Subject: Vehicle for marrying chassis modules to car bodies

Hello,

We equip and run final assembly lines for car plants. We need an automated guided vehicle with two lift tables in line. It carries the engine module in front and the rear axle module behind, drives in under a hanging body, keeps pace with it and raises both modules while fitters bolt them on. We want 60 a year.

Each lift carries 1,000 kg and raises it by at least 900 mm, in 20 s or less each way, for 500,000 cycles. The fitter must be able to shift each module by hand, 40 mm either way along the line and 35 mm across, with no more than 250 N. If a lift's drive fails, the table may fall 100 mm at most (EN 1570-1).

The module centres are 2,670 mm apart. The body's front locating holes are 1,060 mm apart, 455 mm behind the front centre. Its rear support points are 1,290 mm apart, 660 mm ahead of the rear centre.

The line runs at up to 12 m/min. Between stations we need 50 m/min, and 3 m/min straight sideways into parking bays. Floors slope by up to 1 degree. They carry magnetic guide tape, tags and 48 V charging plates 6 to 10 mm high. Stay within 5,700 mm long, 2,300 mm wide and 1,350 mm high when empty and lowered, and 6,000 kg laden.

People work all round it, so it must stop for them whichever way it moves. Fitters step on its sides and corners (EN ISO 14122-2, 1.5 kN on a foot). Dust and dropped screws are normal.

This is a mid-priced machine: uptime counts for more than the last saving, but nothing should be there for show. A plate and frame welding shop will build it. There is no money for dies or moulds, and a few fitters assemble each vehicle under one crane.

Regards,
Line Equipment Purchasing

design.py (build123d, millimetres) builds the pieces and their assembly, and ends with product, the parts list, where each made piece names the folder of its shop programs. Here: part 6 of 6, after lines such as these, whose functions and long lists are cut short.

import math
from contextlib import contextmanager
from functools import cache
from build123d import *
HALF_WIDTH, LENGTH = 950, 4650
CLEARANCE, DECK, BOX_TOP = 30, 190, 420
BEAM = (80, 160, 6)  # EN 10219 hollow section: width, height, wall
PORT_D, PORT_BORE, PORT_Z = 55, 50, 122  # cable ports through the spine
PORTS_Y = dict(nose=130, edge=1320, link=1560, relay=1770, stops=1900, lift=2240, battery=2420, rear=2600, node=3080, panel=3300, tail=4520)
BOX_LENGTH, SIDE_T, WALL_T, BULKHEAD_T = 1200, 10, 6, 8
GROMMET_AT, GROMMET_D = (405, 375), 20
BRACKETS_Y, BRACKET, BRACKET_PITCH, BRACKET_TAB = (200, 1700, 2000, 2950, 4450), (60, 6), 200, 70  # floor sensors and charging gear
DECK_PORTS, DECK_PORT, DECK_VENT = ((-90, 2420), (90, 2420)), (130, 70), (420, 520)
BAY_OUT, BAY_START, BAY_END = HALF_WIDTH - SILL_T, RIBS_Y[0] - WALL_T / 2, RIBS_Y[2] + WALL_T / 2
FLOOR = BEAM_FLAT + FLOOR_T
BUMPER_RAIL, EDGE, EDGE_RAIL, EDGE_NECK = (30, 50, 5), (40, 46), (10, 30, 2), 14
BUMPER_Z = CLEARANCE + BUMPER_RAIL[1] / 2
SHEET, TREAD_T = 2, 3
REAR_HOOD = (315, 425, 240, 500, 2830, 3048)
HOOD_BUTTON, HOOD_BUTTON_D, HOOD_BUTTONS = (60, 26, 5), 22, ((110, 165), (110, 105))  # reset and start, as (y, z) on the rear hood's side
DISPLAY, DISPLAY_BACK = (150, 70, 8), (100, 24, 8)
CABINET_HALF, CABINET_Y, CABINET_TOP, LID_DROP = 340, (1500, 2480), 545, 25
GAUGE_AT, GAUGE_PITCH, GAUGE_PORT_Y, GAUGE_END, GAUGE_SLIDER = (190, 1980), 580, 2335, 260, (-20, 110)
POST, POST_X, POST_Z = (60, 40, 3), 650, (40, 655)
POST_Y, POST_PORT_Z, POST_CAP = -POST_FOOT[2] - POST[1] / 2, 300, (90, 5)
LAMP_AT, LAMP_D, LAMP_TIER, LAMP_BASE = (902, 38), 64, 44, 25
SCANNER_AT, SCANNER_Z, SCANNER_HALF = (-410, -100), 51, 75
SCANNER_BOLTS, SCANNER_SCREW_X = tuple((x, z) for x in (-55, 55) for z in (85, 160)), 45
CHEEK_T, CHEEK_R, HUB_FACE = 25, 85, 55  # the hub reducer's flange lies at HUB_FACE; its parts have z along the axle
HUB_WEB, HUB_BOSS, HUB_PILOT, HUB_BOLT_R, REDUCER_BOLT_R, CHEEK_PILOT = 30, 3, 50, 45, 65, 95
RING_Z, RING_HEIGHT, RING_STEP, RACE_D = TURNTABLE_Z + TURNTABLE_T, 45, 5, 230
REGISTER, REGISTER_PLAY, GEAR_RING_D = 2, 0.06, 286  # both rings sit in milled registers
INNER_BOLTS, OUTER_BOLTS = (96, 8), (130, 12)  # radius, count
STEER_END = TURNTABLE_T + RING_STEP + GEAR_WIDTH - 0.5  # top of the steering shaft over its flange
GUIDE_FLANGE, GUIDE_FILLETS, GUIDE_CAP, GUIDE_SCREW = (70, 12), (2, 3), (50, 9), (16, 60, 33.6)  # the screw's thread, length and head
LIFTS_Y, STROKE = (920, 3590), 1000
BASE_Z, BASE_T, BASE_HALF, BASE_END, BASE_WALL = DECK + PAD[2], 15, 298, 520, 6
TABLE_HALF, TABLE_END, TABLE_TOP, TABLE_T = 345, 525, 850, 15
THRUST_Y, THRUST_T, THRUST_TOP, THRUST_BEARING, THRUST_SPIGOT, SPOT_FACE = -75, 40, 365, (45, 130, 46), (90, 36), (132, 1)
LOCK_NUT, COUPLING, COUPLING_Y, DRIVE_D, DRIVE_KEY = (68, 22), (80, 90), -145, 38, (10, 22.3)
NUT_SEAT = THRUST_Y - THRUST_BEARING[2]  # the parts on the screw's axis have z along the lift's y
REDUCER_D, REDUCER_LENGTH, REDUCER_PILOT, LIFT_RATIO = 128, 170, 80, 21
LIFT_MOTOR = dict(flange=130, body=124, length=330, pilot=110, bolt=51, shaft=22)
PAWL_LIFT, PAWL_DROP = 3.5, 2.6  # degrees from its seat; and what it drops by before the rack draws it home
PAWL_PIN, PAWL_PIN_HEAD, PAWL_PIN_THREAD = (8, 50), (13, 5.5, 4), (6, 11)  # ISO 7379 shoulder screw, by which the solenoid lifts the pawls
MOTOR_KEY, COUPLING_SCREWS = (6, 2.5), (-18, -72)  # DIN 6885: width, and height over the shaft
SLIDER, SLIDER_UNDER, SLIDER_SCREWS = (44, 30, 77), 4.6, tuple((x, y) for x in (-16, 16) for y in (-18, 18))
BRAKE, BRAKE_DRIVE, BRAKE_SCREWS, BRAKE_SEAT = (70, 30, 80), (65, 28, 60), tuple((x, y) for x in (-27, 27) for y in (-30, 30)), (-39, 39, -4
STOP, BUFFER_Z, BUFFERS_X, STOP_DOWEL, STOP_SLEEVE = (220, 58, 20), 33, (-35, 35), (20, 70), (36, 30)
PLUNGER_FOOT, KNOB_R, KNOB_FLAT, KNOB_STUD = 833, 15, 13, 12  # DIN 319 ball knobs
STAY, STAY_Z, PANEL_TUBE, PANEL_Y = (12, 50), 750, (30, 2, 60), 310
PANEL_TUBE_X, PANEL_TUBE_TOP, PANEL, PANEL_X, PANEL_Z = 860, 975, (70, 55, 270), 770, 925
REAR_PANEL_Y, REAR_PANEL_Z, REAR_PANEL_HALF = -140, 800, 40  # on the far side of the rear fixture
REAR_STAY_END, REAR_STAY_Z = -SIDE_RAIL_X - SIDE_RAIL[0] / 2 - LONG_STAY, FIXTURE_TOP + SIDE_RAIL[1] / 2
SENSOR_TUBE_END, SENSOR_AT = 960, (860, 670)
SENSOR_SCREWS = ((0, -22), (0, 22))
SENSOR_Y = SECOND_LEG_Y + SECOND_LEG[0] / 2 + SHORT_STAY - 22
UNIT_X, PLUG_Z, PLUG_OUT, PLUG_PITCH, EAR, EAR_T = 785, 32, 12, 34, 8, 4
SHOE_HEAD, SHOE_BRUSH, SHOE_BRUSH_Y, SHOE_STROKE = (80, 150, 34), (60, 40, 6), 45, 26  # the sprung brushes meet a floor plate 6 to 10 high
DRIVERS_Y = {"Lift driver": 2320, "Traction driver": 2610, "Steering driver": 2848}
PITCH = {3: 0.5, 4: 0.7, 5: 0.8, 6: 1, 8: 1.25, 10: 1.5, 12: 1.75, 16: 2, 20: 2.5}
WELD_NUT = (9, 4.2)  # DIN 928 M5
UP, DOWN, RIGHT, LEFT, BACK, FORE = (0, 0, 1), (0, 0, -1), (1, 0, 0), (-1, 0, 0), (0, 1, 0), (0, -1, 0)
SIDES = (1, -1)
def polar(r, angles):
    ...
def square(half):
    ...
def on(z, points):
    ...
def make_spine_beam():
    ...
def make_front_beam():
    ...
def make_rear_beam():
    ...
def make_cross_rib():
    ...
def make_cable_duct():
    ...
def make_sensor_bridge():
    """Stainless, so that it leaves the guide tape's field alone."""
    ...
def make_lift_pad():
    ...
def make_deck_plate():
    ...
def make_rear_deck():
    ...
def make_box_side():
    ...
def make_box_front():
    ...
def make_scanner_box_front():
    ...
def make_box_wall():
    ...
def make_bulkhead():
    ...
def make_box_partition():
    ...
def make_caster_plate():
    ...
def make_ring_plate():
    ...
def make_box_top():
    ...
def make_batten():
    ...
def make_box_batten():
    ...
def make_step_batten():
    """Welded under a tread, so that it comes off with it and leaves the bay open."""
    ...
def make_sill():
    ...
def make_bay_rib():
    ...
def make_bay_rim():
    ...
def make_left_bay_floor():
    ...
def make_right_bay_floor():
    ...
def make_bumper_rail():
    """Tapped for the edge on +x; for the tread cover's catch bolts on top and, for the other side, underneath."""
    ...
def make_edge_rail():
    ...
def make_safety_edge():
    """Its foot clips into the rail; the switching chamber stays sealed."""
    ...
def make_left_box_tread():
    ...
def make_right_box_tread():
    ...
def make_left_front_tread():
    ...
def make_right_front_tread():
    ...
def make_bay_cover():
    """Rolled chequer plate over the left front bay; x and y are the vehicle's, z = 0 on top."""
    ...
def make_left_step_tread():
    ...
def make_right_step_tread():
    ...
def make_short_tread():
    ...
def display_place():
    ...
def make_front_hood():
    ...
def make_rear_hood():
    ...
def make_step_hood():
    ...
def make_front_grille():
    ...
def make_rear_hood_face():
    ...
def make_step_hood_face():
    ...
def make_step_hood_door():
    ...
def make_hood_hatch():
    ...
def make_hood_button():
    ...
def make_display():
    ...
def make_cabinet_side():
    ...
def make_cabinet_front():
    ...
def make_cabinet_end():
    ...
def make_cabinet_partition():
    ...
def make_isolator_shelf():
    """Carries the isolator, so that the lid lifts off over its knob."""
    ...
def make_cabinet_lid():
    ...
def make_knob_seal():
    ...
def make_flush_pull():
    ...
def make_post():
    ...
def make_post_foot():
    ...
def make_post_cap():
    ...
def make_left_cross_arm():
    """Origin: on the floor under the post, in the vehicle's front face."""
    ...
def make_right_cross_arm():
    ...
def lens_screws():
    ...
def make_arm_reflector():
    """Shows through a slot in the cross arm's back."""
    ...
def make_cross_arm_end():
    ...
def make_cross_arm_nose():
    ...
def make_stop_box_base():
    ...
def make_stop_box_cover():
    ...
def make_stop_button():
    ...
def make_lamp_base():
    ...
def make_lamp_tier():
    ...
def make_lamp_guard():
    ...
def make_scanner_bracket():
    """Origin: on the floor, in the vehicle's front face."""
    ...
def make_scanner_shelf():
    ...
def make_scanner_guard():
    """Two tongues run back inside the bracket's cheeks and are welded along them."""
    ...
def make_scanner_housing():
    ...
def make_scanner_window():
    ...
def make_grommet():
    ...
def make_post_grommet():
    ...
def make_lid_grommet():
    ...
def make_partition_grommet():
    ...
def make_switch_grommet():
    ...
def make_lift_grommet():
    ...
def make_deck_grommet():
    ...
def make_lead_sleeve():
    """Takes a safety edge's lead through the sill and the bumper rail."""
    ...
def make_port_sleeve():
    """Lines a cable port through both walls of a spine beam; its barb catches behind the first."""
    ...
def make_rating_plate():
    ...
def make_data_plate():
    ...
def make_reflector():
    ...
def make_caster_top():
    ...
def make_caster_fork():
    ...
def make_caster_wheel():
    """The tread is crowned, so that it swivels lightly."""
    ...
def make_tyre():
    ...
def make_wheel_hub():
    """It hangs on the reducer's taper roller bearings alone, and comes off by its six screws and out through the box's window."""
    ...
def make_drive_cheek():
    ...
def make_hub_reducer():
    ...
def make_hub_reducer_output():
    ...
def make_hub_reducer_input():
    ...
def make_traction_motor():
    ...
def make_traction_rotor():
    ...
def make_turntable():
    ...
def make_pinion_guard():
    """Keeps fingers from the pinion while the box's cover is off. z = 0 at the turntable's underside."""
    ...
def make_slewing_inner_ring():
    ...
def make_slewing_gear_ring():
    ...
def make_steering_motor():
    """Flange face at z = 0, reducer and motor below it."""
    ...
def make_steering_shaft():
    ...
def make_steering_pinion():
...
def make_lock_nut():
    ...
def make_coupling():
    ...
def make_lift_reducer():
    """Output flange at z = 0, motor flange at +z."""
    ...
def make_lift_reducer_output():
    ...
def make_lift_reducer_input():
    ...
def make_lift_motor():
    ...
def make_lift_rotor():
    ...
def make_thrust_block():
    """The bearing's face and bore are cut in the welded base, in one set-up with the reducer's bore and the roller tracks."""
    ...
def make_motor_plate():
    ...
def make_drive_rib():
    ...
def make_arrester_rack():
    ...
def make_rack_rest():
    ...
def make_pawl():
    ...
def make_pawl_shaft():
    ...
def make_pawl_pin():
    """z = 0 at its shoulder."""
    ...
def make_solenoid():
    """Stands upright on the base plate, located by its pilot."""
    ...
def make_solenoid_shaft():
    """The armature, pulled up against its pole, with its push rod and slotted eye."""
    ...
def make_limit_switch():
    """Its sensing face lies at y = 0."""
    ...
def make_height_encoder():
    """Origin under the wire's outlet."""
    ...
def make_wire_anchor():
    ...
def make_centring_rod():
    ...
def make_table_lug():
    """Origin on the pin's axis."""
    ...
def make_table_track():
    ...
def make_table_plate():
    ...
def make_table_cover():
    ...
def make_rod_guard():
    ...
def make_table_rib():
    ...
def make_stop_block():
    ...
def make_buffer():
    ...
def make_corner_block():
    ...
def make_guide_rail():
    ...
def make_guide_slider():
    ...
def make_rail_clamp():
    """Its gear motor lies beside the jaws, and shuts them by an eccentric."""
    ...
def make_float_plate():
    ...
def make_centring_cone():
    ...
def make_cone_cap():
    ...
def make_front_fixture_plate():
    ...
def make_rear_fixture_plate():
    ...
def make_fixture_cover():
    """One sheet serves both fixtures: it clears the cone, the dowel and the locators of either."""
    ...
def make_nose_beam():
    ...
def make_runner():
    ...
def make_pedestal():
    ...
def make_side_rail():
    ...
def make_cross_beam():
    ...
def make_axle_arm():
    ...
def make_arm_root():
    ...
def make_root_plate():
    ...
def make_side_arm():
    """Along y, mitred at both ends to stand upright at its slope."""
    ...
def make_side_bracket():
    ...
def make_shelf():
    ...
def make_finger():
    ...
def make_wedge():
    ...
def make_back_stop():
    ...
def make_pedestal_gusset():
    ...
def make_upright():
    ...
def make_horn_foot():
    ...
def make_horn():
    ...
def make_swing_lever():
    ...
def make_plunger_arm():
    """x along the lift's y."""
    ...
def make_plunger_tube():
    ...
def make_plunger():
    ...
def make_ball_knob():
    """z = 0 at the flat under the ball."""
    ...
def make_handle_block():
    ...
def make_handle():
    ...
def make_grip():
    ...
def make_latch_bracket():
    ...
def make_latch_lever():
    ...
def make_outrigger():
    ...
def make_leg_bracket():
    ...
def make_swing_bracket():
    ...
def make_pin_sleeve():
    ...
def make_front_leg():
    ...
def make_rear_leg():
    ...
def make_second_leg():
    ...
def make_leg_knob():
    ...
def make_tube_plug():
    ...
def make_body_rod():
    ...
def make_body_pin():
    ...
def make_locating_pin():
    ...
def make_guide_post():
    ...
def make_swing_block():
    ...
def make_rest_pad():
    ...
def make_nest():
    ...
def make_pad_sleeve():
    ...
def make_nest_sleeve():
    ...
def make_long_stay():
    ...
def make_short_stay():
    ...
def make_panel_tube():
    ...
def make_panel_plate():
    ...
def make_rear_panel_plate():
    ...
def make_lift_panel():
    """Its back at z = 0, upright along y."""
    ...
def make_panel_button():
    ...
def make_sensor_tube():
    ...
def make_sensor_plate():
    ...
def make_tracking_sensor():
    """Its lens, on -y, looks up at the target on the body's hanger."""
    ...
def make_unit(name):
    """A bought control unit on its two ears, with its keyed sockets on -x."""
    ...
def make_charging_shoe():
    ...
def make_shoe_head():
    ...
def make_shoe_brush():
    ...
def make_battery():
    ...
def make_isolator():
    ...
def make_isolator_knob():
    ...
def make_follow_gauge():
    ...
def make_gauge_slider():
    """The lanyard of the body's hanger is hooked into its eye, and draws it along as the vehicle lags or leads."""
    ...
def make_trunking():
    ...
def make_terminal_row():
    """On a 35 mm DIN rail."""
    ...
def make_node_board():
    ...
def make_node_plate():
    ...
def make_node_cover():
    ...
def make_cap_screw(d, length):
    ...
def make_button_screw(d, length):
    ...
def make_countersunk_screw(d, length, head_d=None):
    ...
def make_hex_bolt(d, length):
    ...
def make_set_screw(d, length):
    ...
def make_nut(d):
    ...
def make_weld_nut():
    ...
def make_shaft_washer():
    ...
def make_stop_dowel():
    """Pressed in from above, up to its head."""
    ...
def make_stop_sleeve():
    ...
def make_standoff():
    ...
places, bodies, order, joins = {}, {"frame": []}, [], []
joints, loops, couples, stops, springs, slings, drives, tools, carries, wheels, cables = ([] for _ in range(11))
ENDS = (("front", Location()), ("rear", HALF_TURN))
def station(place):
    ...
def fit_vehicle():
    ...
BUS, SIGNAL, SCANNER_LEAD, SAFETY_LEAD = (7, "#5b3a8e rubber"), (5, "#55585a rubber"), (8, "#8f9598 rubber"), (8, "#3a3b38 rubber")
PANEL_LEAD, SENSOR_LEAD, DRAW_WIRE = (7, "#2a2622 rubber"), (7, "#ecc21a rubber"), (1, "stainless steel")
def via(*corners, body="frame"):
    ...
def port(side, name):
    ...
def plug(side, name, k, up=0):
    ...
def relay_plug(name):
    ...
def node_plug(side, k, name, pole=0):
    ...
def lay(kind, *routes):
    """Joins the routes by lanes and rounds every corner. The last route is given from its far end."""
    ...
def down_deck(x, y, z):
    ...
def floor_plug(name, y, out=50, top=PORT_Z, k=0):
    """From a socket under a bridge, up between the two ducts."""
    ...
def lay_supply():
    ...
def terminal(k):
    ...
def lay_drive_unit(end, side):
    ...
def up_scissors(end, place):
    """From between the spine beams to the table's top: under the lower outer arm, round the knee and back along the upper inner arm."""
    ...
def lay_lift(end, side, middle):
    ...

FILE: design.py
def lay_fixtures():
    top = TABLE_TOP + 10
    with station(Pos(0, LIFTS_Y[0], 0)):
        x, y, foot = PANEL_X - 20, PANEL_Y - WALL_T / 2 - PANEL[1] / 2, PANEL_Z - PANEL[2] / 2
        panel = (up_scissors("front", "panel") + via((150, -122, top), (310, -122, top), (310, 215, top), (405, 225, top), body="front table")
                 + via((430, 235, 600), (550, 255, 600), body=None) + via((610, y, 745), (x, y, 735), (x, y, foot), body="front fixture"))
    lay(PANEL_LEAD, node_plug(1, 1, "inputs", -1), port(1, "panel"), panel[::-1])
    with station(Pos(0, LIFTS_Y[1], 0)):
        x, y, z = SENSOR_AT[0] - 115, SENSOR_Y + WALL_T / 2 + 25, SENSOR_AT[1]
        sensor = (up_scissors("rear", "sensor") + via((-170, -450, top), (-170, -585, top), (-20, -585, 795), (330, -585, 835), (400, -585, 780), body="rear table")
                  + via((430, -585, 600), (560, -585, 600), body=None) + via((590, -570, 740), (590, y, 740), (x + 40, y, z), (SENSOR_AT[0] - 20, y, z), body="rear fixture"))
        x, y, foot = REAR_STAY_END - WALL_T - PANEL[1] / 2, REAR_PANEL_Y - 20, REAR_PANEL_Z - PANEL[2] / 2
        panel = (up_scissors("rear", "panel") + via((-150, -415, top), (-290, -415, top), (-290, -240, top), (-405, -235, top), body="rear table")
                 + via((-430, -230, 590), body=None) + via((x, y, 590), (x, y, foot), body="rear fixture"))
    lay(SENSOR_LEAD, node_plug(-1, 0, "inputs", 1), port(-1, "panel"), sensor[::-1])
    lay(PANEL_LEAD, node_plug(-1, 0, "inputs", -1), port(-1, "panel"), panel[::-1])
    x, y = GAUGE_AT
    gauge = via((x, y + GAUGE_END + 15, CABINET_TOP + 30), (x, GAUGE_PORT_Y, CABINET_TOP + 30), (x, GAUGE_PORT_Y, 310)) + down_deck(90, DECK_PORTS[1][1], 280)
    lay(SIGNAL, gauge, port(1, "panel"), node_plug(1, 1, "inputs", 1))


def along_end_beam(s, y, x):
    """On top of the beam, 70 outside the caster's sweep, and down behind it near the spine."""
    z, behind = DECK + 3, BEAM[0] + 25
    return via((s * x, y, z), (s * x, behind, z), (s * x, behind, PORT_Z))


def lay_signals():
    inside, k = PORTS_Y["nose"], 0
    for (end, turn), crossing, sign in zip(ENDS, ("nose", "tail"), SIDES):
        for s in SIDES:
            with station(turn):
                x = s * POST_X
                button = via((x, POST_Y, POST_Z[1] + POST_CAP[1]), (x, POST_Y, POST_PORT_Z), (x, 52, POST_PORT_Z), (x, 52, DECK + 3)) + along_end_beam(s, 52, 485)
            k += 1
            lay(SIGNAL, button, port(s * sign, crossing), port(1, "stops"), terminal(k))
    for s in SIDES:
        y = PORTS_Y["edge"]
        edge = via((s * (HALF_WIDTH + BUMPER_RAIL[0] + EDGE_RAIL[0] / 2), y, BUMPER_Z), (s * (BAY_OUT - 60), y, BUMPER_Z))
        lay(SIGNAL, edge, *[port(s, "edge"), port(1, "edge")] if s < 0 else [], relay_plug("left edge" if s > 0 else "right edge"))
        x, y = LAMP_AT[0] - LAMP_D / 2 - 2, LAMP_AT[1]
        lamp = via((s * x, y, DECK + 14), (s * (x - 30), y, DECK + 14), (s * (x - 70), y, DECK + 3)) + along_end_beam(s, y, 470)
        lay(SIGNAL, lamp, port(s, "nose"), port(-1, "node"), node_plug(-1, 0, "outputs", s / 2))
    x, z = -GROMMET_AT[0], GROMMET_AT[1]
    for (end, turn), crossing, side in zip(ENDS, ("nose", "tail"), SIDES):
        with station(turn):
            scanner = via((x, SCANNER_AT[1] + 40, SCANNER_Z + 182), (x, SCANNER_AT[1] + 40, z), (x, inside - 15, z), (x - 45, inside - 15, BOX_TOP - 120), (x - 45, inside - 15, PORT_Z))
        lay(SCANNER_LEAD, scanner, port(-side, crossing), port(1, "relay"), relay_plug(f"{end} scanner"))
    (x, _, z), socket = terminal(7)[1][1], relay_plug("stops")
    y = socket[0][1].Y
    lay(BUS, terminal(7) + via((x - 130, y, z), (600, y, z), (600, y, FLOOR + PLUG_Z)) + socket)
    lay(BUS, plug(-1, "Controller", 1, -5), port(-1, "relay"), port(1, "relay"), relay_plug("bus"))
    for name, (y, z), x in zip(("reset", "start"), HOOD_BUTTONS, (225, 245)):
        y, z = REAR_HOOD[4] + y, DECK + z
        lay(SIGNAL, via((REAR_HOOD[0] - 30, y, z), (x, y, z), (x, y, PORT_Z)), port(1, "relay"), relay_plug(name))
    for k, (name, y) in enumerate((("Tape sensor", BRACKETS_Y[4]), ("Tag reader", BRACKETS_Y[3]), ("Tape sensor", BRACKETS_Y[0]))):
        lay(BUS, floor_plug(name, y), port(-1, "relay"), plug(-1, "Controller", 4 + k))
    with station(Pos(0, REAR_HOOD[4], DECK) * display_place()):
        display = via((0, 0, -DISPLAY_BACK[2]), (0, 0, -70))
    x, y, _ = display[1][1]
    lay(SIGNAL, display + via((x, y, PORT_Z)), port(-1, "relay"), plug(-1, "Controller", 3))
    lay(SIGNAL, plug(-1, "Radio", 0), plug(-1, "Controller", 2))
    drivers = list(DRIVERS_Y)
    lay(BUS, plug(-1, "Controller", 1, 5), plug(-1, drivers[0], 3, 5))
    for side in SIDES:
        for a, b in zip(drivers, drivers[1:]):
            lay(BUS, plug(side, a, 3, -5), plug(side, b, 3, 5))
        lay(BUS, plug(side, drivers[-1], 3, -5), node_plug(side, 0, "bus"))
    lay(BUS, node_plug(1, 0, "next"), node_plug(1, 1, "bus"))
    lay(BUS, node_plug(1, 1, "next"), port(1, "panel"), port(-1, "panel"), node_plug(-1, 0, "next"))


def lay_cables():
    lay_supply()
    for (end, _), side, middle in zip(ENDS, SIDES, LIFTS_Y):
        lay_drive_unit(end, side)
        lay_lift(end, side, middle)
    lay_fixtures()
    lay_signals()


# ================================================================ pieces
BLACK, YELLOW, ORANGE, RED, BLUE = "#1d1e1f paint", "#f0b400 paint", "#f4620f paint", "#e2300f paint", "#1f4f96 paint"
GREY, MAROON, BRIGHT, DARK = "#77746c paint", "#9c1f2b paint", "zinc steel", "blackened steel"
S235, S355, DC01, C45, CRMO = "mild steel S235", "structural steel S355", "steel DC01", "steel C45", "alloy steel 42CrMo4"
ACETAL, TREAD, ALUMINIUM_BAR = "acetal (POM)", "aluminium 5052-H32", "aluminium 6061-T6"
MADE = [  # material, finish, pieces
    (S235, BLACK, "Spine beam, Front beam, Rear beam, Cross rib, Cable duct, Lift pad, Deck plate, Rear deck, Bulkhead, Box wall, Box side, Caster plate, Box partition, Box front, Scanner box front"),
    (S235, BLACK, "Ring plate, Box top, Batten, Box batten, Bay cover, Left bay floor, Right bay floor, Bay rib, Sill, Bay rim, Bumper rail, Panel tube, Panel plate, Sensor tube, Sensor plate, Latch lever, Handle block"),
    ("stainless steel 304", BLACK, "Sensor bridge"),
    ("structural steel S690QL", BLACK, "Lower inner arm, Lower outer arm"),
    (S355, BLACK, "Drive cheek, Turntable, Inner arm, Centre boss, Upper outer arm, Cross tube, Table lug, Table track"),
    (S355, "#4c4b3c paint", "Sprung plate, Spring pot, Steering stop"),
    (S355, RED, "Base plate, Base side, Base end, Thrust block, Drive rib, Motor plate, Rack rest, Roller track, Pivot block, Pivot cheek, Top stop, Bottom stop, Landing post"),
    (S235, DARK, "Crush sleeve"),
    (S235, RED, "Skirt, Service cover, Corner block, Latch bracket, Red wedge"),
    (S235, YELLOW, "Bellows collar, Long rim band, Short rim band, Table plate, Table rib, Rod guard, Post, Post foot, Post cap"),
    (DC01, YELLOW, "Front hood, Front grille, Hood hatch, Table cover, Cabinet side, Cabinet end, Cabinet front, Cabinet partition, Isolator shelf, Cabinet lid, Left cross arm, Right cross arm, Cross arm end, Cross arm nose"),
    (DC01, GREY, "Rear hood, Rear hood face, Step hood, Step hood face, Step hood door"),
    (DC01, "black paint", "Node plate, Node cover, Pinion guard"),
    ("stainless steel 304", "stainless steel", "Scanner bracket, Scanner shelf, Scanner guard"),
    (TREAD, "aluminium", "Left box tread, Right box tread, Left front tread, Right front tread, Left step tread, Right step tread, Short tread"),
    (ALUMINIUM_BAR, "aluminium", "Step batten"),
    (ALUMINIUM_BAR, ORANGE, "Float plate"),
    (S235, ORANGE, "Stop block, Nose beam, Runner, Pedestal, Pedestal gusset, Arm root, Side bracket, Side arm, Shelf, Finger, Outrigger, Front leg, Rear leg, Second leg"),
    (S235, ORANGE, "Root plate, Rear panel plate, Long stay, Short stay, Side rail, Cross beam, Axle arm, Leg bracket, Orange wedge, Long foot band, Short foot band"),
    (S355, ORANGE, "Pin sleeve, Handle"),
    (S355, "#2a2b28 paint", "Front fixture plate, Rear fixture plate, Centring cone, Cone cap"),
    (DC01, "#2a2b28 paint", "Fixture cover"),
    (S235, BLUE, "Horn foot, Horn, Plunger arm, Plunger tube, Swing lever, Swing bracket, Swing block"),
    (S235, MAROON, "Upright, Back stop"),
    (C45, DARK, "Wheel hub, Carriage, Pin spacer, End cap, Centre cap, Guide cap"),
    (C45, BRIGHT, "Centring rod, Body rod, Plunger"),
    (C45, BLUE, "Guide post"),
    (C45, ORANGE, "Marker post"),
    (CRMO, DARK, "Pivot pin, Foot pin, Trunnion, Pawl shaft, Guide shaft, Locating pin, Body pin, Stop dowel"),
    (CRMO, "steel", "Scissor shaft, Centre shaft, Roller shaft"),
    ("case-hardening steel 16MnCr5", DARK, "Steering pinion"),
    ("wear steel 450 HB", DARK, "Arrester rack, Pawl"),
    ("spring steel", "#2f6b3a paint", "Suspension spring"),
    ("brass C260", "brass", "Rating plate"),
    (ACETAL, "#242523 plastic", "Rest pad, Nest"),
    (ACETAL, "#e8d43c plastic", "Yellow pad"),
    (ACETAL, "#f4620f plastic", "Orange pad"),
    (ACETAL, "white plastic", "White nest"),
    ("FR4", "green", "Node board"),
]
SAME_SHAPE = {"Yellow pad": "Rest pad", "Orange pad": "Rest pad", "White nest": "Nest", "Red wedge": "Wedge", "Orange wedge": "Wedge", "Marker post": "Guide post",
              **{f"{size} {edge} band": f"{size} band" for size in ("Long", "Short") for edge in ("rim", "foot")}}


def threads(d, depth, points, way=DOWN, pitch=None):
    return [{"male": False, "d": d, "pitch": pitch or PITCH[d], "from": list(p), "to": [a + depth * b for a, b in zip(p, way)]} for p in points]


def stud(d, length):
    return [{"male": True, "d": d, "pitch": PITCH[d], "from": [0, 0, 0], "to": [0, 0, -length]}]


def bought(name, finish, grams, material="steel", **more):
    return {"bought": name, "finish": finish, "grams": grams, "material": material, **more}


def catalogue():
    caster, hub = "heavy swivel castor 200 x 76, crowned polyurethane tread, offset 75, 1500 kg", "planetary wheel hub reducer 40:1, taper roller bearings, lip seal"
    traction = "servo motor 48 V 2 kW 3000 rpm with a 12 N m spring brake and safety encoder"
    lift, reducer = "servo motor 48 V 4.5 kW 3000 rpm with a 27 N m spring brake and absolute safety encoder", "planetary reducer 21:1, 500 N m, 1000 N m in an emergency stop, with its adapter flange"
    steering, ring = "servo gear motor 48 V 400 W, 40:1 planetary, absolute safety encoder", "sealed four-point slewing ring bearing, 100 teeth of module 3"
    screw = "high-load ball screw 50 x 14 with a five-turn flange nut, 210 kN dynamic, 500 kN static"
    thrust = "sealed flanged roller thrust bearing unit for screw drives 45 x 130 x 82, 154 kN dynamic, 405 kN static"
    solenoid, tower, stop = "push solenoid 24 V 20 W, continuous duty, 30 N over a stroke of 10 mm, with slotted rod end, 6 N return spring, fast turn-off and position contact", "LED signal tower 24 V 6 W with buzzer, wall base and guard", "emergency stop station 24 V, two break contacts"
    scanner, panel, isolator = "safety laser scanner 24 V 17 W", "five-button station 24 V", "sealed battery isolator switch 48 V 400 A"
    shoe, gauge = "two-pole charging collector 48 V 100 A with sprung brushes and a self-locking 24 V 12 W lowering actuator", "linear follow gauge 24 V, 0 to 10 V"
    units = {
        "Lift driver": ("servo driver 48 V 120 A, 160 A peak, two-channel STO, brake output with a supply of its own, CAN", "#2f8a3c paint", 4200),
        "Traction driver": ("servo driver 48 V 60 A, 150 A peak, two-channel STO, brake output with a supply of its own, CAN", BLACK, 2800),
        "Steering driver": ("servo driver 48 V 12 A, 30 A peak, two-channel STO, CAN", BLACK, 1000), "Branch fuses": ("fused distribution block 48 V: 125 A, 63 A, 16 A, with a negative bar", "#b79b6a plastic", 1300),
        "Safety relay": ("modular safety relay 24 V: speed and position monitors for eight encoders, load pin, edge, scanner and mirror contact inputs, monitored reset, twelve safe 2 A output pairs, CAN", "black plastic", 1600),
        "Precharge": ("precharge unit 48 V: 10 ohm 100 W resistor, force-guided relay with a 24 V coil, link voltage monitor", "aluminium", 450),
        "Converter": ("DC-DC converter 48 V to 24 V 480 W with a 1 s buffer", "aluminium", 1500),
        "Controller": ("vehicle computer 24 V 30 W with CAN, serial and LAN ports", BLACK, 2800), "Radio": ("wireless LAN adapter 24 V 5 W", "white plastic", 400),
        "Contactor": ("sealed DC contactor 48 V 400 A, 24 V coil, mirror contact", "black plastic", 1100), "Main fuses": ("fuse block 48 V: 355 A drives, 63 A charging, 15 A controls, with a negative bar", "black plastic", 800),
        "Tape sensor": ("16-point magnetic tape sensor 24 V 2 W, CAN", "black plastic", 450), "Tag reader": ("floor tag reader 24 V 3 W", "#1f4f96 plastic", 700),
        "Charging shoe": (shoe, "black plastic", 1300), "Charge contactor": ("sealed two-pole DC contactor 48 V 100 A, 24 V coil", "black plastic", 700),
    }
    clamp = "electric rail brake 800 N with a gear motor and a self-locking eccentric, 24 V 1.5 A while it switches, on its size 20 rail"
    return {
        **{name: bought(*data, "plastic") for name, data in units.items()},
        "Shoe head": bought(shoe, "black plastic", 500, "plastic"), "Shoe brush": bought(shoe, "copper", 120, "copper"),
        "Caster top": bought(caster, BRIGHT, 4200), "Caster fork": bought(caster, BRIGHT, 4400), "Caster wheel": bought(caster, "#b5541c plastic", 6500),
        "Tyre": bought("polyurethane tread 250 x 90, 93 Shore A, cast on the hub by a wheel maker", "#e0701e plastic", 1900, "polyurethane"),
        "Hub reducer": bought(hub, GREY, 6800, threads=threads(10, 20, on(HUB_FACE, polar(REDUCER_BOLT_R, (0, 90, 180, 270))))),
        "Hub reducer output": bought(hub, "steel", 2300, threads=threads(10, 14.8, on(-HUB_WEB, polar(HUB_BOLT_R, 6)), UP)), "Hub reducer input": bought(hub, "steel", 220),
        "Traction motor": bought(traction, BLACK, 7000), "Traction rotor": bought(traction, "steel", 1900),
        "Steering motor": bought(steering, "#b9bcbf paint", 3600), "Steering shaft": bought(steering, "steel", 450, threads=threads(6, 16, [(0, 0, STEER_END)])),
        "Slewing inner ring": bought(ring, "#4c4b3c paint", 7600), "Slewing gear ring": bought(ring, "steel", 9800, threads=threads(10, 25, on(RING_STEP + RING_HEIGHT + REGISTER, polar(*OUTER_BOLTS)))),
        "Guide bush": bought("wrapped dry bush 30 x 34 x 30", "bronze", 48, "bronze"),
        "Pivot bush": bought("flanged wrapped PTFE bush 40 x 44 x 20, 140 MPa", "steel", 50), "Pivot shim": bought("DIN 988 shim 40 x 50 x 1.5", "steel", 8),
        "Centre bush": bought("flanged wrapped PTFE bush 70 x 75 x 40, 140 MPa", "steel", 200), "Centre shim": bought("DIN 988 shim 70 x 90 x 1", "steel", 20),
        "Guide screw": bought("countersunk socket screw M16 x 60, class 10.9", BRIGHT, 105, threads=stud(*GUIDE_SCREW[:2])),
        "Spring seat": bought("DIN 988 support washer 45 x 55 x 3", "steel", 18), "Shaft washer": bought("DIN 440 washer M6, 28 across", BRIGHT, 11),
        "Thrust bearing": bought(thrust, "steel", 3700), "Thrust bearing inner ring": bought(thrust, "steel", 1500),
        "Ball screw": bought(screw, "steel", 10000, threads=[{"male": True, "d": THRUST_BEARING[0], "pitch": 1.5, "from": [0, 0, NUT_SEAT + 2], "to": [0, 0, NUT_SEAT - LOCK_NUT[1] - 2]}]),
        "Ball nut": bought(screw, "steel", 4100), "Lock nut": bought("KMT 9 lock nut M45 x 1.5 with locking pins, 240 kN", DARK, 330, threads=threads(THRUST_BEARING[0], LOCK_NUT[1], [(0, 0, 0)], pitch=1.5)),
        "Coupling": bought("all-steel curved-tooth coupling 80 x 90, 1000 N m, keyed hubs, bore 38", DARK, 2500, threads=threads(8, COUPLING[0] / 2 - DRIVE_KEY[1], [(0, -COUPLING[0] / 2, z) for z in COUPLING_SCREWS], BACK)),
        "Lift reducer": bought(reducer, GREY, 12500, threads=threads(8, 18, on(REDUCER_LENGTH, square(LIFT_MOTOR["bolt"])))),
        "Lift reducer output": bought(reducer, "steel", 1400), "Lift reducer input": bought(reducer, "steel", 580),
        "Lift motor": bought(lift, "#b9bcbf paint", 17000), "Lift rotor": bought(lift, "steel", 6000),
        "Solenoid": bought(solenoid, DARK, 1150), "Solenoid shaft": bought(solenoid, "steel", 215), "Limit switch": bought("flush inductive limit switch 24 V, 8 mm range, two safe outputs", "#e8d43c plastic", 40, "plastic"),
        "Pawl pin": bought("ISO 7379 shoulder screw 8 x 50, M6", DARK, 27, threads=stud(*PAWL_PIN_THREAD)),
        "Height encoder": bought("two-channel safety draw-wire encoder 24 V 2 W, 1500 mm", "aluminium", 500, "aluminium"), "Wire anchor": bought("draw-wire end fitting with an M5 stud", BRIGHT, 10, threads=stud(5, 10)),
        "Track roller": bought("yoke track roller bearing NUTR 3580", "steel", 840), "Load pin": bought("flanged two-channel load measuring pin 70 x 111, 100 kN, 24 V 1 W", DARK, 3900),
        "Bellows": bought("lift table bellows, coated fabric, 740 x 1100, stroke 1000", "#e8821a fabric", 6000, "fabric"),
        "Guide rail": bought("profile guide rail, size 20, 200 long", "steel", 440), "Guide slider": bought("sealed ball carriage for a size 20 rail", DARK, 320, threads=threads(5, 8, on(SLIDER[1], SLIDER_SCREWS))),
        "Clamp rail": bought(clamp, "steel", 440), "Rail clamp": bought(clamp, "steel", 1200, threads=threads(6, 14, on(BRAKE[1], BRAKE_SCREWS))),
        "Buffer": bought("rubber buffer 30 x 15 with an M8 x 20 stud", "black rubber", 30, "rubber", threads=stud(8, STOP[2])),
        "Stop sleeve": bought("rubber buffer sleeve 20 x 36 x 30", "black rubber", 25, "rubber"),
        "Standoff": {"bought": "STANDOFF M3x8"},
        "Grip": bought("handle grip for 25 tube", "#3a3b38 rubber", 80, "rubber"), "Ball knob": bought("DIN 319 ball knob 30 with an M8 stud", "black plastic", 22, "plastic", threads=stud(8, KNOB_STUD)),
        "Leg knob": bought("rubber end buffer for 50 x 3 tube", "black rubber", 190, "rubber"), "Tube plug": bought("rubber plug for 30 x 2 tube", "black rubber", 15, "rubber"),
        "Pad sleeve": bought("flanged compression limiter M6 x 14", BRIGHT, 4), "Nest sleeve": bought("flanged compression limiter M6 x 29", BRIGHT, 7),
        "Weld nut": bought("DIN 928 weld nut M5", "steel", 2, threads=threads(5, WELD_NUT[1], [(0, 0, 0)], UP)),
        "Port sleeve": bought("snap-in cable bush 55 x 80, bore 50", "black plastic", 32, "PP"),
        **{name: bought(f"rubber grommet 20 for a {wall} mm wall, bore 12", "#55585a rubber", 5, "rubber") for name, wall in (("Grommet", WALL_T), ("Post grommet", POST[2]), ("Lid grommet", SHEET), ("Switch grommet", BASE_T))},
        "Lift grommet": bought("rubber grommet 40 for a 15 mm wall, bore 32", "black rubber", 15, "rubber"), "Deck grommet": bought("rubber grommet for a 130 x 70 slot", "black rubber", 20, "rubber"),
        "Lead sleeve": bought("rubber cable sleeve 10 x 34, bore 6", "black rubber", 3, "rubber"), "Partition grommet": bought("rubber grommet 24 for a 2 mm wall, bore 16", "black rubber", 4, "rubber"),
        "Lift panel": bought(panel, "#c9c4b4 paint", 900, "aluminium"),
        **{f"{colour} button": bought(panel, f"{colour.lower()} plastic", 12, "plastic") for colour in ("Yellow", "Green", "Black", "Grey")},
        "Tracking sensor": bought("optical body tracking sensor 24 V 4 W", "#c9c4b4 paint", 500, "aluminium", threads=threads(5, 12, on(0, SENSOR_SCREWS), UP)),
        "Display": bought("battery and status display 24 V 3 W", "#33363a plastic", 220, "plastic"),
        "Flush pull": bought("snap-in round flush pull 80", "#f0b400 plastic", 25, "PP"), "Knob seal": bought("self-adhesive rubber wiper ring 72 x 92 x 2", "black rubber", 6, "rubber"),
        "Battery": bought("high-rate nickel-cadmium battery 48 V 100 Ah, 400 A, 700 A for 10 s, with insulated links, in its crate", "#20302c plastic", 190000, "plastic"),
        "Isolator": bought(isolator, GREY, 350, "plastic"), "Isolator knob": bought(isolator, "red plastic", 45, "plastic"),
        "Follow gauge": bought(gauge, "aluminium", 1300, "aluminium"), "Gauge slider": bought(gauge, "aluminium", 400, "aluminium"),
        **{name: bought("snap-in lit push button 24 V, one make contact", "#e8d43c plastic", 20, "PP") for name in ("Reset button", "Start button")},
        "Terminal row": bought("20 terminal blocks 24 V 32 A on a DIN rail, four with fuses of 2 A, 5 A, 6 A and 10 A", "#d9772b plastic", 600, "plastic"),
        "Trunking": bought("slotted wiring duct 40 x 110", "#9fb0bd plastic", 170, "PVC"), "Dark trunking": bought("slotted wiring duct 40 x 110, black", "#2c2f31 plastic", 170, "PVC"),
        "Safety edge": bought("pressure-sensitive safety edge 30 x 46, 24 V, 8.2 kOhm, clip foot", "#3c3d3a rubber", 5000, "rubber"), "Edge rail": bought("aluminium C-rail 30 x 10 for a clip foot, with slots 5.5 x 12", "aluminium", 1450, "aluminium"),
        "Lamp base": bought(tower, "#c4c6bd plastic", 150, "plastic"), "Lamp guard": bought(tower, "#c4c6bd paint", 90),
        "Red lamp": bought(tower, "#7a3b2b plastic", 70, "plastic"), "Amber lamp": bought(tower, "#9a6a35 plastic", 70, "plastic"), "Green lamp": bought(tower, "#12d6a0 plastic", 70, "plastic"),
        "Stop box base": bought(stop, "#2b2d30 plastic", 90, "plastic"), "Stop box cover": bought(stop, "#e2e3d8 plastic", 160, "plastic"), "Stop button": bought(stop, "#e8d43c plastic", 20, "plastic"),
        "Scanner housing": bought(scanner, "#ecd012 paint", 3300, "aluminium", threads=threads(6, 14, [(s * SCANNER_SCREW_X, 20, 0) for s in SIDES], UP)), "Scanner window": bought(scanner, "black plastic", 600, "plastic"),
        "Reflector": bought("self-adhesive reflector 58 x 32", "red plastic", 12, "plastic"), "Data plate": bought("self-adhesive laminate plate 58 x 26", "white plastic", 2, "plastic"),
        "Arm reflector": bought("red reflector in a housing with two M5 inserts", "#7a1410 plastic", 90, "plastic", threads=threads(5, 10, lens_screws(), BACK)),
    }


STANDARDS = {"Cap screw": "ISO4762", "Button screw": "ISO7380", "Countersunk screw": "ISO10642", "Hex bolt": "ISO4017", "Set screw": "ISO4026", "Nut": "ISO4032", "Thin nut": "ISO4035"}


def pieces():
    made = {name: {"folder": SAME_SHAPE.get(name, name).lower().replace(" ", "_"), "material": material, "finish": finish} for material, finish, names in MADE for name in names.split(", ")}
    made["Stop block"]["threads"] = [hole for s in SIDES for hole in threads(10, 20, [(s * (STOP[0] / 2 - 30), BUFFER_Z, 0)], (-s, 0, 0))]
    fasteners = {name: {"bought": f"{standard} {name.split()[-1]}"} for name in places for kind, standard in STANDARDS.items() if name.startswith(kind + " M")}
    return {**made, **catalogue(), **fasteners}


def copies(name, piece):
    return [place * piece for place in places[name]]


if __name__ == "__main__":
    fit_vehicle()
    lay_cables()
    assembly = Compound(children=[
        *copies("Spine beam", make_spine_beam()),  # Spine beam
        *copies("Cross rib", make_cross_rib()),  # Cross rib
        *copies("Sensor bridge", make_sensor_bridge()),  # Sensor bridge
        *copies("Cable duct", make_cable_duct()),  # Cable duct
        *copies("Lift pad", make_lift_pad()),  # Lift pad
        *copies("Deck plate", make_deck_plate()),  # Deck plate
        *copies("Front beam", make_front_beam()),  # Front beam
        *copies("Bulkhead", make_bulkhead()),  # Bulkhead
        *copies("Box wall", make_box_wall()),  # Box wall
        *copies("Box side", make_box_side()),  # Box side
        *copies("Caster plate", make_caster_plate()),  # Caster plate
        *copies("Box partition", make_box_partition()),  # Box partition
        *copies("Box front", make_box_front()),  # Box front
        *copies("Ring plate", make_ring_plate()),  # Ring plate
        *copies("Scanner box front", make_scanner_box_front()),  # Scanner box front
        *copies("Box top", make_box_top()),  # Box top
        *copies("Rear beam", make_rear_beam()),  # Rear beam
        *copies("Batten", make_batten()),  # Batten
        *copies("Box batten", make_box_batten()),  # Box batten
        *copies("Rear deck", make_rear_deck()),  # Rear deck
        *copies("Left bay floor", make_left_bay_floor()),  # Left bay floor
        *copies("Bay rib", make_bay_rib()),  # Bay rib
        *copies("Sill", make_sill()),  # Sill
        *copies("Bay rim", make_bay_rim()),  # Bay rim
        *copies("Bumper rail", make_bumper_rail()),  # Bumper rail
        *copies("Right bay floor", make_right_bay_floor()),  # Right bay floor
        *copies("Deck grommet", make_deck_grommet()),  # Deck grommet
        *copies("Grommet", make_grommet()),  # Grommet
        *copies("Lead sleeve", make_lead_sleeve()),  # Lead sleeve
        *copies("Port sleeve", make_port_sleeve()),  # Port sleeve
        *copies("Caster top", make_caster_top()),  # Caster top
        *copies("Caster fork", make_caster_fork()),  # Caster fork
        *copies("Caster wheel", make_caster_wheel()),  # Caster wheel
        *copies("Guide shaft", make_guide_shaft()),  # Guide shaft
        *copies("Guide cap", make_guide_cap()),  # Guide cap
        *copies("Guide screw", make_guide_screw()),  # Guide screw
        *copies("Spring seat", make_spring_seat()),  # Spring seat
        *copies("Turntable", make_turntable()),  # Turntable
        *copies("Drive cheek", make_drive_cheek()),  # Drive cheek
        *copies("Hub reducer", make_hub_reducer()),  # Hub reducer
        *copies("Hub reducer output", make_hub_reducer_output()),  # Hub reducer output
        *copies("Hub reducer input", make_hub_reducer_input()),  # Hub reducer input
        *copies("Wheel hub", make_wheel_hub()),  # Wheel hub
        *copies("Tyre", make_tyre()),  # Tyre
        *copies("Traction motor", make_traction_motor()),  # Traction motor
        *copies("Traction rotor", make_traction_rotor()),  # Traction rotor
        *copies("Steering motor", make_steering_motor()),  # Steering motor
        *copies("Steering shaft", make_steering_shaft()),  # Steering shaft
        *copies("Steering pinion", make_steering_pinion()),  # Steering pinion
        *copies("Shaft washer", make_shaft_washer()),  # Shaft washer
        *copies("Slewing inner ring", make_slewing_inner_ring()),  # Slewing inner ring
        *copies("Slewing gear ring", make_slewing_gear_ring()),  # Slewing gear ring
        *copies("Pinion guard", make_pinion_guard()),  # Pinion guard
        *copies("Sprung plate", make_sprung_plate()),  # Sprung plate
        *copies("Spring pot", make_spring_pot()),  # Spring pot
        *copies("Steering stop", make_steering_stop()),  # Steering stop
        *copies("Guide bush", make_guide_bush()),  # Guide bush
        *copies("Suspension spring", make_suspension_spring()),  # Suspension spring
        *copies("End cap", make_end_cap()),  # End cap
        *copies("Tape sensor", make_unit("Tape sensor")),  # Tape sensor
        *copies("Charge contactor", make_unit("Charge contactor")),  # Charge contactor
        *copies("Tag reader", make_unit("Tag reader")),  # Tag reader
        *copies("Charging shoe", make_charging_shoe()),  # Charging shoe
        *copies("Shoe head", make_shoe_head()),  # Shoe head
        *copies("Shoe brush", make_shoe_brush()),  # Shoe brush
        *copies("Main fuses", make_unit("Main fuses")),  # Main fuses
        *copies("Contactor", make_unit("Contactor")),  # Contactor
        *copies("Lift driver", make_unit("Lift driver")),  # Lift driver
        *copies("Traction driver", make_unit("Traction driver")),  # Traction driver
        *copies("Steering driver", make_unit("Steering driver")),  # Steering driver
        *copies("Branch fuses", make_unit("Branch fuses")),  # Branch fuses
        *copies("Safety relay", make_unit("Safety relay")),  # Safety relay
        *copies("Node plate", make_node_plate()),  # Node plate
        *copies("Standoff", make_standoff()),  # Standoff
        *copies("Node board", make_node_board()),  # Node board
        *copies("Node cover", make_node_cover()),  # Node cover
        *copies("Controller", make_unit("Controller")),  # Controller
        *copies("Converter", make_unit("Converter")),  # Converter
        *copies("Radio", make_unit("Radio")),  # Radio
        *copies("Terminal row", make_terminal_row()),  # Terminal row
        *copies("Trunking", make_trunking()),  # Trunking
        *copies("Dark trunking", make_trunking()),  # Dark trunking
        *copies("Base plate", make_base_plate()),  # Base plate
        *copies("Thrust block", make_thrust_block()),  # Thrust block
        *copies("Drive rib", make_drive_rib()),  # Drive rib
        *copies("Motor plate", make_motor_plate()),  # Motor plate
        *copies("Top stop", make_top_stop()),  # Top stop
        *copies("Rack rest", make_rack_rest()),  # Rack rest
        *copies("Roller track", make_roller_track()),  # Roller track
        *copies("Pivot block", make_pivot_block()),  # Pivot block
        *copies("Pivot cheek", make_pivot_cheek()),  # Pivot cheek
        *copies("Base side", make_base_side()),  # Base side
        *copies("Base end", make_base_end()),  # Base end
        *copies("Bottom stop", make_bottom_stop()),  # Bottom stop
        *copies("Skirt", make_skirt()),  # Skirt
        *copies("Landing post", make_landing_post()),  # Landing post
        *copies("Bellows collar", make_bellows_collar()),  # Bellows collar
        *copies("Lift grommet", make_lift_grommet()),  # Lift grommet
        *copies("Switch grommet", make_switch_grommet()),  # Switch grommet
        *copies("Thrust bearing", make_thrust_bearing()),  # Thrust bearing
        *copies("Thrust bearing inner ring", make_thrust_bearing_inner()),  # Thrust bearing inner ring
        *copies("Nut M8", make_nut(8)),  # Nut M8
        *copies("Pawl", make_pawl()),  # Pawl
        *copies("Pawl shaft", make_pawl_shaft()),  # Pawl shaft

        *copies("Pawl pin", make_pawl_pin()),  # Pawl pin
        *copies("Solenoid", make_solenoid()),  # Solenoid
        *copies("Solenoid shaft", make_solenoid_shaft()),  # Solenoid shaft
        *copies("Limit switch", make_limit_switch()),  # Limit switch
        *copies("Height encoder", make_height_encoder()),  # Height encoder
        *copies("Centring rod", make_centring_rod()),  # Centring rod
        *copies("Lower inner arm", make_lower_inner_arm()),  # Lower inner arm
        *copies("Cross tube", make_cross_tube()),  # Cross tube
        *copies("Centre boss", make_centre_boss()),  # Centre boss
        *copies("Pivot bush", make_pivot_bush()),  # Pivot bush
        *copies("Pivot shim", make_pivot_shim()),  # Pivot shim
        *copies("Centre bush", make_centre_bush()),  # Centre bush
        *copies("Centre shim", make_centre_shim()),  # Centre shim
        *copies("Centre shaft", make_centre_shaft()),  # Centre shaft
        *copies("Scissor shaft", make_scissor_shaft()),  # Scissor shaft
        *copies("Lower outer arm", make_lower_outer_arm()),  # Lower outer arm
        *copies("Upper outer arm", make_upper_outer_arm()),  # Upper outer arm
        *copies("Roller shaft", make_roller_shaft()),  # Roller shaft
        *copies("Inner arm", make_inner_arm()),  # Inner arm
        *copies("Centre cap", make_centre_cap()),  # Centre cap
        *copies("Carriage", make_carriage()),  # Carriage
        *copies("Trunnion", make_trunnion()),  # Trunnion
        *copies("Track roller", make_track_roller()),  # Track roller
        *copies("Pin spacer", make_pin_spacer()),  # Pin spacer
        *copies("Table lug", make_table_lug()),  # Table lug
        *copies("Table track", make_table_track()),  # Table track
        *copies("Pivot pin", make_pivot_pin()),  # Pivot pin
        *copies("Foot pin", make_foot_pin()),  # Foot pin
        *copies("Load pin", make_load_pin()),  # Load pin
        *copies("Thin nut M12", make_nut(12)),  # Thin nut M12
        *copies("Ball screw", make_ball_screw()),  # Ball screw
        *copies("Ball nut", make_ball_nut()),  # Ball nut
        *copies("Lock nut", make_lock_nut()),  # Lock nut
        *copies("Coupling", make_coupling()),  # Coupling
        *copies("Lift reducer", make_lift_reducer()),  # Lift reducer
        *copies("Lift reducer output", make_lift_reducer_output()),  # Lift reducer output
        *copies("Lift reducer input", make_lift_reducer_input()),  # Lift reducer input
        *copies("Lift motor", make_lift_motor()),  # Lift motor
        *copies("Lift rotor", make_lift_rotor()),  # Lift rotor
        *copies("Arrester rack", make_arrester_rack()),  # Arrester rack
        *copies("Crush sleeve", make_crush_sleeve()),  # Crush sleeve
        *copies("Service cover", make_service_cover()),  # Service cover
        *copies("Bellows", make_bellows()),  # Bellows
        *copies("Long foot band", make_long_band()),  # Long foot band
        *copies("Short foot band", make_short_band()),  # Short foot band
        *copies("Table plate", make_table_plate()),  # Table plate
        *copies("Stop block", make_stop_block()),  # Stop block
        *copies("Corner block", make_corner_block()),  # Corner block
        *copies("Table rib", make_table_rib()),  # Table rib
        *copies("Rod guard", make_rod_guard()),  # Rod guard
        *copies("Table cover", make_table_cover()),  # Table cover
        *copies("Wire anchor", make_wire_anchor()),  # Wire anchor
        *copies("Long rim band", make_long_band()),  # Long rim band
        *copies("Short rim band", make_short_band()),  # Short rim band
        *copies("Front hood", make_front_hood()),  # Front hood
        *copies("Front grille", make_front_grille()),  # Front grille
        *copies("Weld nut", make_weld_nut()),  # Weld nut
        *copies("Hood hatch", make_hood_hatch()),  # Hood hatch
        *copies("Rear hood", make_rear_hood()),  # Rear hood
        *copies("Rear hood face", make_rear_hood_face()),  # Rear hood face
        *copies("Reset button", make_hood_button()),  # Reset button
        *copies("Start button", make_hood_button()),  # Start button
        *copies("Display", make_display()),  # Display
        *copies("Step hood", make_step_hood()),  # Step hood
        *copies("Step hood face", make_step_hood_face()),  # Step hood face
        *copies("Step hood door", make_step_hood_door()),  # Step hood door
        *copies("Cabinet side", make_cabinet_side()),  # Cabinet side
        *copies("Cabinet end", make_cabinet_end()),  # Cabinet end
        *copies("Cabinet front", make_cabinet_front()),  # Cabinet front
        *copies("Cabinet partition", make_cabinet_partition()),  # Cabinet partition
        *copies("Isolator shelf", make_isolator_shelf()),  # Isolator shelf
        *copies("Flush pull", make_flush_pull()),  # Flush pull
        *copies("Partition grommet", make_partition_grommet()),  # Partition grommet
        *copies("Precharge", make_unit("Precharge")),  # Precharge
        *copies("Nut M4", make_nut(4)),  # Nut M4
        *copies("Battery", make_battery()),  # Battery
        *copies("Isolator", make_isolator()),  # Isolator
        *copies("Isolator knob", make_isolator_knob()),  # Isolator knob
        *copies("Cabinet lid", make_cabinet_lid()),  # Cabinet lid
        *copies("Lid grommet", make_lid_grommet()),  # Lid grommet
        *copies("Knob seal", make_knob_seal()),  # Knob seal
        *copies("Follow gauge", make_follow_gauge()),  # Follow gauge
        *copies("Gauge slider", make_gauge_slider()),  # Gauge slider
        *copies("Left box tread", make_left_box_tread()),  # Left box tread
        *copies("Left step tread", make_left_step_tread()),  # Left step tread
        *copies("Step batten", make_step_batten()),  # Step batten
        *copies("Edge rail", make_edge_rail()),  # Edge rail
        *copies("Safety edge", make_safety_edge()),  # Safety edge
        *copies("Right box tread", make_right_box_tread()),  # Right box tread
        *copies("Right step tread", make_right_step_tread()),  # Right step tread
        *copies("Short tread", make_short_tread()),  # Short tread
        *copies("Left front tread", make_left_front_tread()),  # Left front tread
        *copies("Right front tread", make_right_front_tread()),  # Right front tread
        *copies("Bay cover", make_bay_cover()),  # Bay cover
        *copies("Lamp base", make_lamp_base()),  # Lamp base
        *copies("Red lamp", make_lamp_tier()),  # Red lamp
        *copies("Amber lamp", make_lamp_tier()),  # Amber lamp
        *copies("Green lamp", make_lamp_tier()),  # Green lamp
        *copies("Lamp guard", make_lamp_guard()),  # Lamp guard
        *copies("Rating plate", make_rating_plate()),  # Rating plate
        *copies("Data plate", make_data_plate()),  # Data plate
        *copies("Reflector", make_reflector()),  # Reflector
        *copies("Scanner bracket", make_scanner_bracket()),  # Scanner bracket
        *copies("Scanner shelf", make_scanner_shelf()),  # Scanner shelf
        *copies("Scanner guard", make_scanner_guard()),  # Scanner guard
        *copies("Scanner housing", make_scanner_housing()),  # Scanner housing
        *copies("Scanner window", make_scanner_window()),  # Scanner window
        *copies("Post", make_post()),  # Post
        *copies("Post foot", make_post_foot()),  # Post foot
        *copies("Left cross arm", make_left_cross_arm()),  # Left cross arm
        *copies("Cross arm end", make_cross_arm_end()),  # Cross arm end
        *copies("Cross arm nose", make_cross_arm_nose()),  # Cross arm nose
        *copies("Post cap", make_post_cap()),  # Post cap
        *copies("Post grommet", make_post_grommet()),  # Post grommet
        *copies("Arm reflector", make_arm_reflector()),  # Arm reflector
        *copies("Stop box base", make_stop_box_base()),  # Stop box base
        *copies("Stop box cover", make_stop_box_cover()),  # Stop box cover
        *copies("Stop button", make_stop_button()),  # Stop button
        *copies("Right cross arm", make_right_cross_arm()),  # Right cross arm
        *copies("Buffer", make_buffer()),  # Buffer
        *copies("Nut M10", make_nut(10)),  # Nut M10
        *copies("Guide rail", make_guide_rail()),  # Guide rail
        *copies("Guide slider", make_guide_slider()),  # Guide slider
        *copies("Rail clamp", make_rail_clamp()),  # Rail clamp
        *copies("Clamp rail", make_guide_rail()),  # Clamp rail
        *copies("Float plate", make_float_plate()),  # Float plate
        *copies("Front fixture plate", make_front_fixture_plate()),  # Front fixture plate
        *copies("Centring cone", make_centring_cone()),  # Centring cone
        *copies("Cone cap", make_cone_cap()),  # Cone cap
        *copies("Fixture cover", make_fixture_cover()),  # Fixture cover
        *copies("Nose beam", make_nose_beam()),  # Nose beam
        *copies("Back stop", make_back_stop()),  # Back stop
        *copies("Runner", make_runner()),  # Runner
        *copies("Red wedge", make_wedge()),  # Red wedge
        *copies("Pedestal", make_pedestal()),  # Pedestal
        *copies("Arm root", make_arm_root()),  # Arm root
        *copies("Side bracket", make_side_bracket()),  # Side bracket
        *copies("Side arm", make_side_arm()),  # Side arm
        *copies("Shelf", make_shelf()),  # Shelf
        *copies("Finger", make_finger()),  # Finger
        *copies("Outrigger", make_outrigger()),  # Outrigger
        *copies("Pin sleeve", make_pin_sleeve()),  # Pin sleeve
        *copies("Front leg", make_front_leg()),  # Front leg
        *copies("Pedestal gusset", make_pedestal_gusset()),  # Pedestal gusset
        *copies("Long stay", make_long_stay()),  # Long stay
        *copies("Panel tube", make_panel_tube()),  # Panel tube
        *copies("Panel plate", make_panel_plate()),  # Panel plate
        *copies("Rear panel plate", make_rear_panel_plate()),  # Rear panel plate
        *copies("Latch bracket", make_latch_bracket()),  # Latch bracket
        *copies("Stop dowel", make_stop_dowel()),  # Stop dowel
        *copies("Stop sleeve", make_stop_sleeve()),  # Stop sleeve
        *copies("Locating pin", make_locating_pin()),  # Locating pin
        *copies("Guide post", make_guide_post()),  # Guide post
        *copies("Upright", make_upright()),  # Upright
        *copies("Rest pad", make_rest_pad()),  # Rest pad
        *copies("Pad sleeve", make_pad_sleeve()),  # Pad sleeve
        *copies("Nest", make_nest()),  # Nest
        *copies("Nest sleeve", make_nest_sleeve()),  # Nest sleeve
        *copies("Root plate", make_root_plate()),  # Root plate
        *copies("Body rod", make_body_rod()),  # Body rod
        *copies("Body pin", make_body_pin()),  # Body pin
        *copies("Horn foot", make_horn_foot()),  # Horn foot
        *copies("Horn", make_horn()),  # Horn
        *copies("Plunger arm", make_plunger_arm()),  # Plunger arm
        *copies("Plunger tube", make_plunger_tube()),  # Plunger tube
        *copies("Handle block", make_handle_block()),  # Handle block
        *copies("Handle", make_handle()),  # Handle
        *copies("Grip", make_grip()),  # Grip
        *copies("Plunger", make_plunger()),  # Plunger
        *copies("Ball knob", make_ball_knob()),  # Ball knob
        *copies("Tube plug", make_tube_plug()),  # Tube plug
        *copies("Swing lever", make_swing_lever()),  # Swing lever
        *copies("Latch lever", make_latch_lever()),  # Latch lever
        *copies("Lift panel", make_lift_panel()),  # Lift panel
        *copies("Yellow button", make_panel_button()),  # Yellow button
        *copies("Green button", make_panel_button()),  # Green button
        *copies("Black button", make_panel_button()),  # Black button
        *copies("Grey button", make_panel_button()),  # Grey button
        *copies("Rear fixture plate", make_rear_fixture_plate()),  # Rear fixture plate
        *copies("Side rail", make_side_rail()),  # Side rail
        *copies("Cross beam", make_cross_beam()),  # Cross beam
        *copies("Orange wedge", make_wedge()),  # Orange wedge
        *copies("Axle arm", make_axle_arm()),  # Axle arm
        *copies("Leg bracket", make_leg_bracket()),  # Leg bracket
        *copies("Swing bracket", make_swing_bracket()),  # Swing bracket
        *copies("Rear leg", make_rear_leg()),  # Rear leg
        *copies("Short stay", make_short_stay()),  # Short stay
        *copies("Second leg", make_second_leg()),  # Second leg
        *copies("Sensor tube", make_sensor_tube()),  # Sensor tube
        *copies("Sensor plate", make_sensor_plate()),  # Sensor plate
        *copies("Marker post", make_guide_post()),  # Marker post
        *copies("White nest", make_nest()),  # White nest
        *copies("Yellow pad", make_rest_pad()),  # Yellow pad
        *copies("Leg knob", make_leg_knob()),  # Leg knob
        *copies("Swing block", make_swing_block()),  # Swing block
        *copies("Orange pad", make_rest_pad()),  # Orange pad
        *copies("Tracking sensor", make_tracking_sensor()),  # Tracking sensor
        *copies("Button screw M5x10", make_button_screw(5, 10)),  # Button screw M5x10
        *copies("Button screw M5x12", make_button_screw(5, 12)),  # Button screw M5x12
        *copies("Button screw M5x16", make_button_screw(5, 16)),  # Button screw M5x16
        *copies("Button screw M5x20", make_button_screw(5, 20)),  # Button screw M5x20
        *copies("Button screw M5x8", make_button_screw(5, 8)),  # Button screw M5x8
        *copies("Button screw M6x10", make_button_screw(6, 10)),  # Button screw M6x10
        *copies("Button screw M6x12", make_button_screw(6, 12)),  # Button screw M6x12
        *copies("Button screw M6x16", make_button_screw(6, 16)),  # Button screw M6x16
        *copies("Cap screw M10x16", make_cap_screw(10, 16)),  # Cap screw M10x16
        *copies("Cap screw M10x25", make_cap_screw(10, 25)),  # Cap screw M10x25
        *copies("Cap screw M10x30", make_cap_screw(10, 30)),  # Cap screw M10x30
        *copies("Cap screw M10x35", make_cap_screw(10, 35)),  # Cap screw M10x35
        *copies("Cap screw M10x40", make_cap_screw(10, 40)),  # Cap screw M10x40
        *copies("Cap screw M10x50", make_cap_screw(10, 50)),  # Cap screw M10x50
        *copies("Cap screw M10x60", make_cap_screw(10, 60)),  # Cap screw M10x60
        *copies("Cap screw M12x25", make_cap_screw(12, 25)),  # Cap screw M12x25
        *copies("Cap screw M16x130", make_cap_screw(16, 130)),  # Cap screw M16x130
        *copies("Cap screw M3x6", make_cap_screw(3, 6)),  # Cap screw M3x6
        *copies("Cap screw M4x12", make_cap_screw(4, 12)),  # Cap screw M4x12
        *copies("Cap screw M4x16", make_cap_screw(4, 16)),  # Cap screw M4x16
        *copies("Cap screw M4x30", make_cap_screw(4, 30)),  # Cap screw M4x30
        *copies("Cap screw M4x6", make_cap_screw(4, 6)),  # Cap screw M4x6
        *copies("Cap screw M4x8", make_cap_screw(4, 8)),  # Cap screw M4x8
        *copies("Cap screw M5x16", make_cap_screw(5, 16)),  # Cap screw M5x16
        *copies("Cap screw M5x20", make_cap_screw(5, 20)),  # Cap screw M5x20
        *copies("Cap screw M5x8", make_cap_screw(5, 8)),  # Cap screw M5x8
        *copies("Cap screw M6x10", make_cap_screw(6, 10)),  # Cap screw M6x10
        *copies("Cap screw M6x12", make_cap_screw(6, 12)),  # Cap screw M6x12
        *copies("Cap screw M6x16", make_cap_screw(6, 16)),  # Cap screw M6x16
        *copies("Cap screw M6x20", make_cap_screw(6, 20)),  # Cap screw M6x20
        *copies("Cap screw M6x25", make_cap_screw(6, 25)),  # Cap screw M6x25
        *copies("Cap screw M6x35", make_cap_screw(6, 35)),  # Cap screw M6x35
        *copies("Cap screw M8x100", make_cap_screw(8, 100)),  # Cap screw M8x100
        *copies("Cap screw M8x25", make_cap_screw(8, 25)),  # Cap screw M8x25
        *copies("Cap screw M8x30", make_cap_screw(8, 30)),  # Cap screw M8x30
        *copies("Cap screw M8x45", make_cap_screw(8, 45)),  # Cap screw M8x45
        *copies("Countersunk screw M10x30", make_countersunk_screw(10, 30)),  # Countersunk screw M10x30
        *copies("Countersunk screw M5x20", make_countersunk_screw(5, 20)),  # Countersunk screw M5x20
        *copies("Countersunk screw M5x25", make_countersunk_screw(5, 25)),  # Countersunk screw M5x25
        *copies("Countersunk screw M6x25", make_countersunk_screw(6, 25)),  # Countersunk screw M6x25
        *copies("Countersunk screw M6x30", make_countersunk_screw(6, 30)),  # Countersunk screw M6x30
        *copies("Hex bolt M10x50", make_hex_bolt(10, 50)),  # Hex bolt M10x50
        *copies("Hex bolt M12x25", make_hex_bolt(12, 25)),  # Hex bolt M12x25
        *copies("Hex bolt M12x30", make_hex_bolt(12, 30)),  # Hex bolt M12x30
        *copies("Hex bolt M12x35", make_hex_bolt(12, 35)),  # Hex bolt M12x35
        *copies("Hex bolt M16x35", make_hex_bolt(16, 35)),  # Hex bolt M16x35
        *copies("Hex bolt M5x8", make_hex_bolt(5, 8)),  # Hex bolt M5x8
        *copies("Set screw M10x16", make_set_screw(10, 16)),  # Set screw M10x16
        *copies("Set screw M10x30", make_set_screw(10, 30)),  # Set screw M10x30
        *copies("Set screw M12x45", make_set_screw(12, 45)),  # Set screw M12x45
        *copies("Set screw M12x80", make_set_screw(12, 80)),  # Set screw M12x80
        *copies("Set screw M8x12", make_set_screw(8, 12)),  # Set screw M8x12
        *copies("Set screw M8x16", make_set_screw(8, 16)),  # Set screw M8x16
        *copies("Set screw M8x30", make_set_screw(8, 30)),  # Set screw M8x30
    ])

    product = {
        "name": "Two-lift chassis marriage AGV",
        "yearly": 60,
        "pieces": pieces(),
        "bodies": bodies,
        "joins": joins,
        "joints": joints,
        "loops": loops,
        "couples": couples,
        "stops": stops,
        "springs": springs,
        "slings": slings,
        "drives": drives,
        "tools": tools,
        "carries": carries,
        "rolls": {"along": FORE, "wheels": wheels},
        "cables": cables,
        "order": order,
        "show": [
            {"move": {"front steering": 90, "rear steering": 90}, "seconds": 0.8},
            {"move": {"front steering": 0, "rear steering": 0}, "seconds": 0.8},
            {"move": {"roll": 900}, "seconds": 1.5},
            {"move": {"roll": 1300, "front lift": STROKE, "rear lift": STROKE}, "seconds": 2},
            {"move": {"front arrester": PAWL_DROP, "rear arrester": PAWL_DROP}, "seconds": 0.2},
            {"move": {"front float along": 40, "front float across": -30, "rear float along": -40, "rear float across": 30}, "seconds": 0.6},
            {"move": {"front float along": 0, "front float across": 0, "rear float along": 0, "rear float across": 0}, "seconds": 0.5},
            {"move": {"front arrester": 0, "rear arrester": 0}, "seconds": 0.2},
            {"move": {"front lift": 0, "rear lift": 0}, "seconds": 1.5},
            {"move": {"charging shoe": SHOE_STROKE}, "seconds": 0.3},
        ],
        "spec": {"grams": 3000000, "size": [5080, 2040, 1185], "volts": 48},
    }
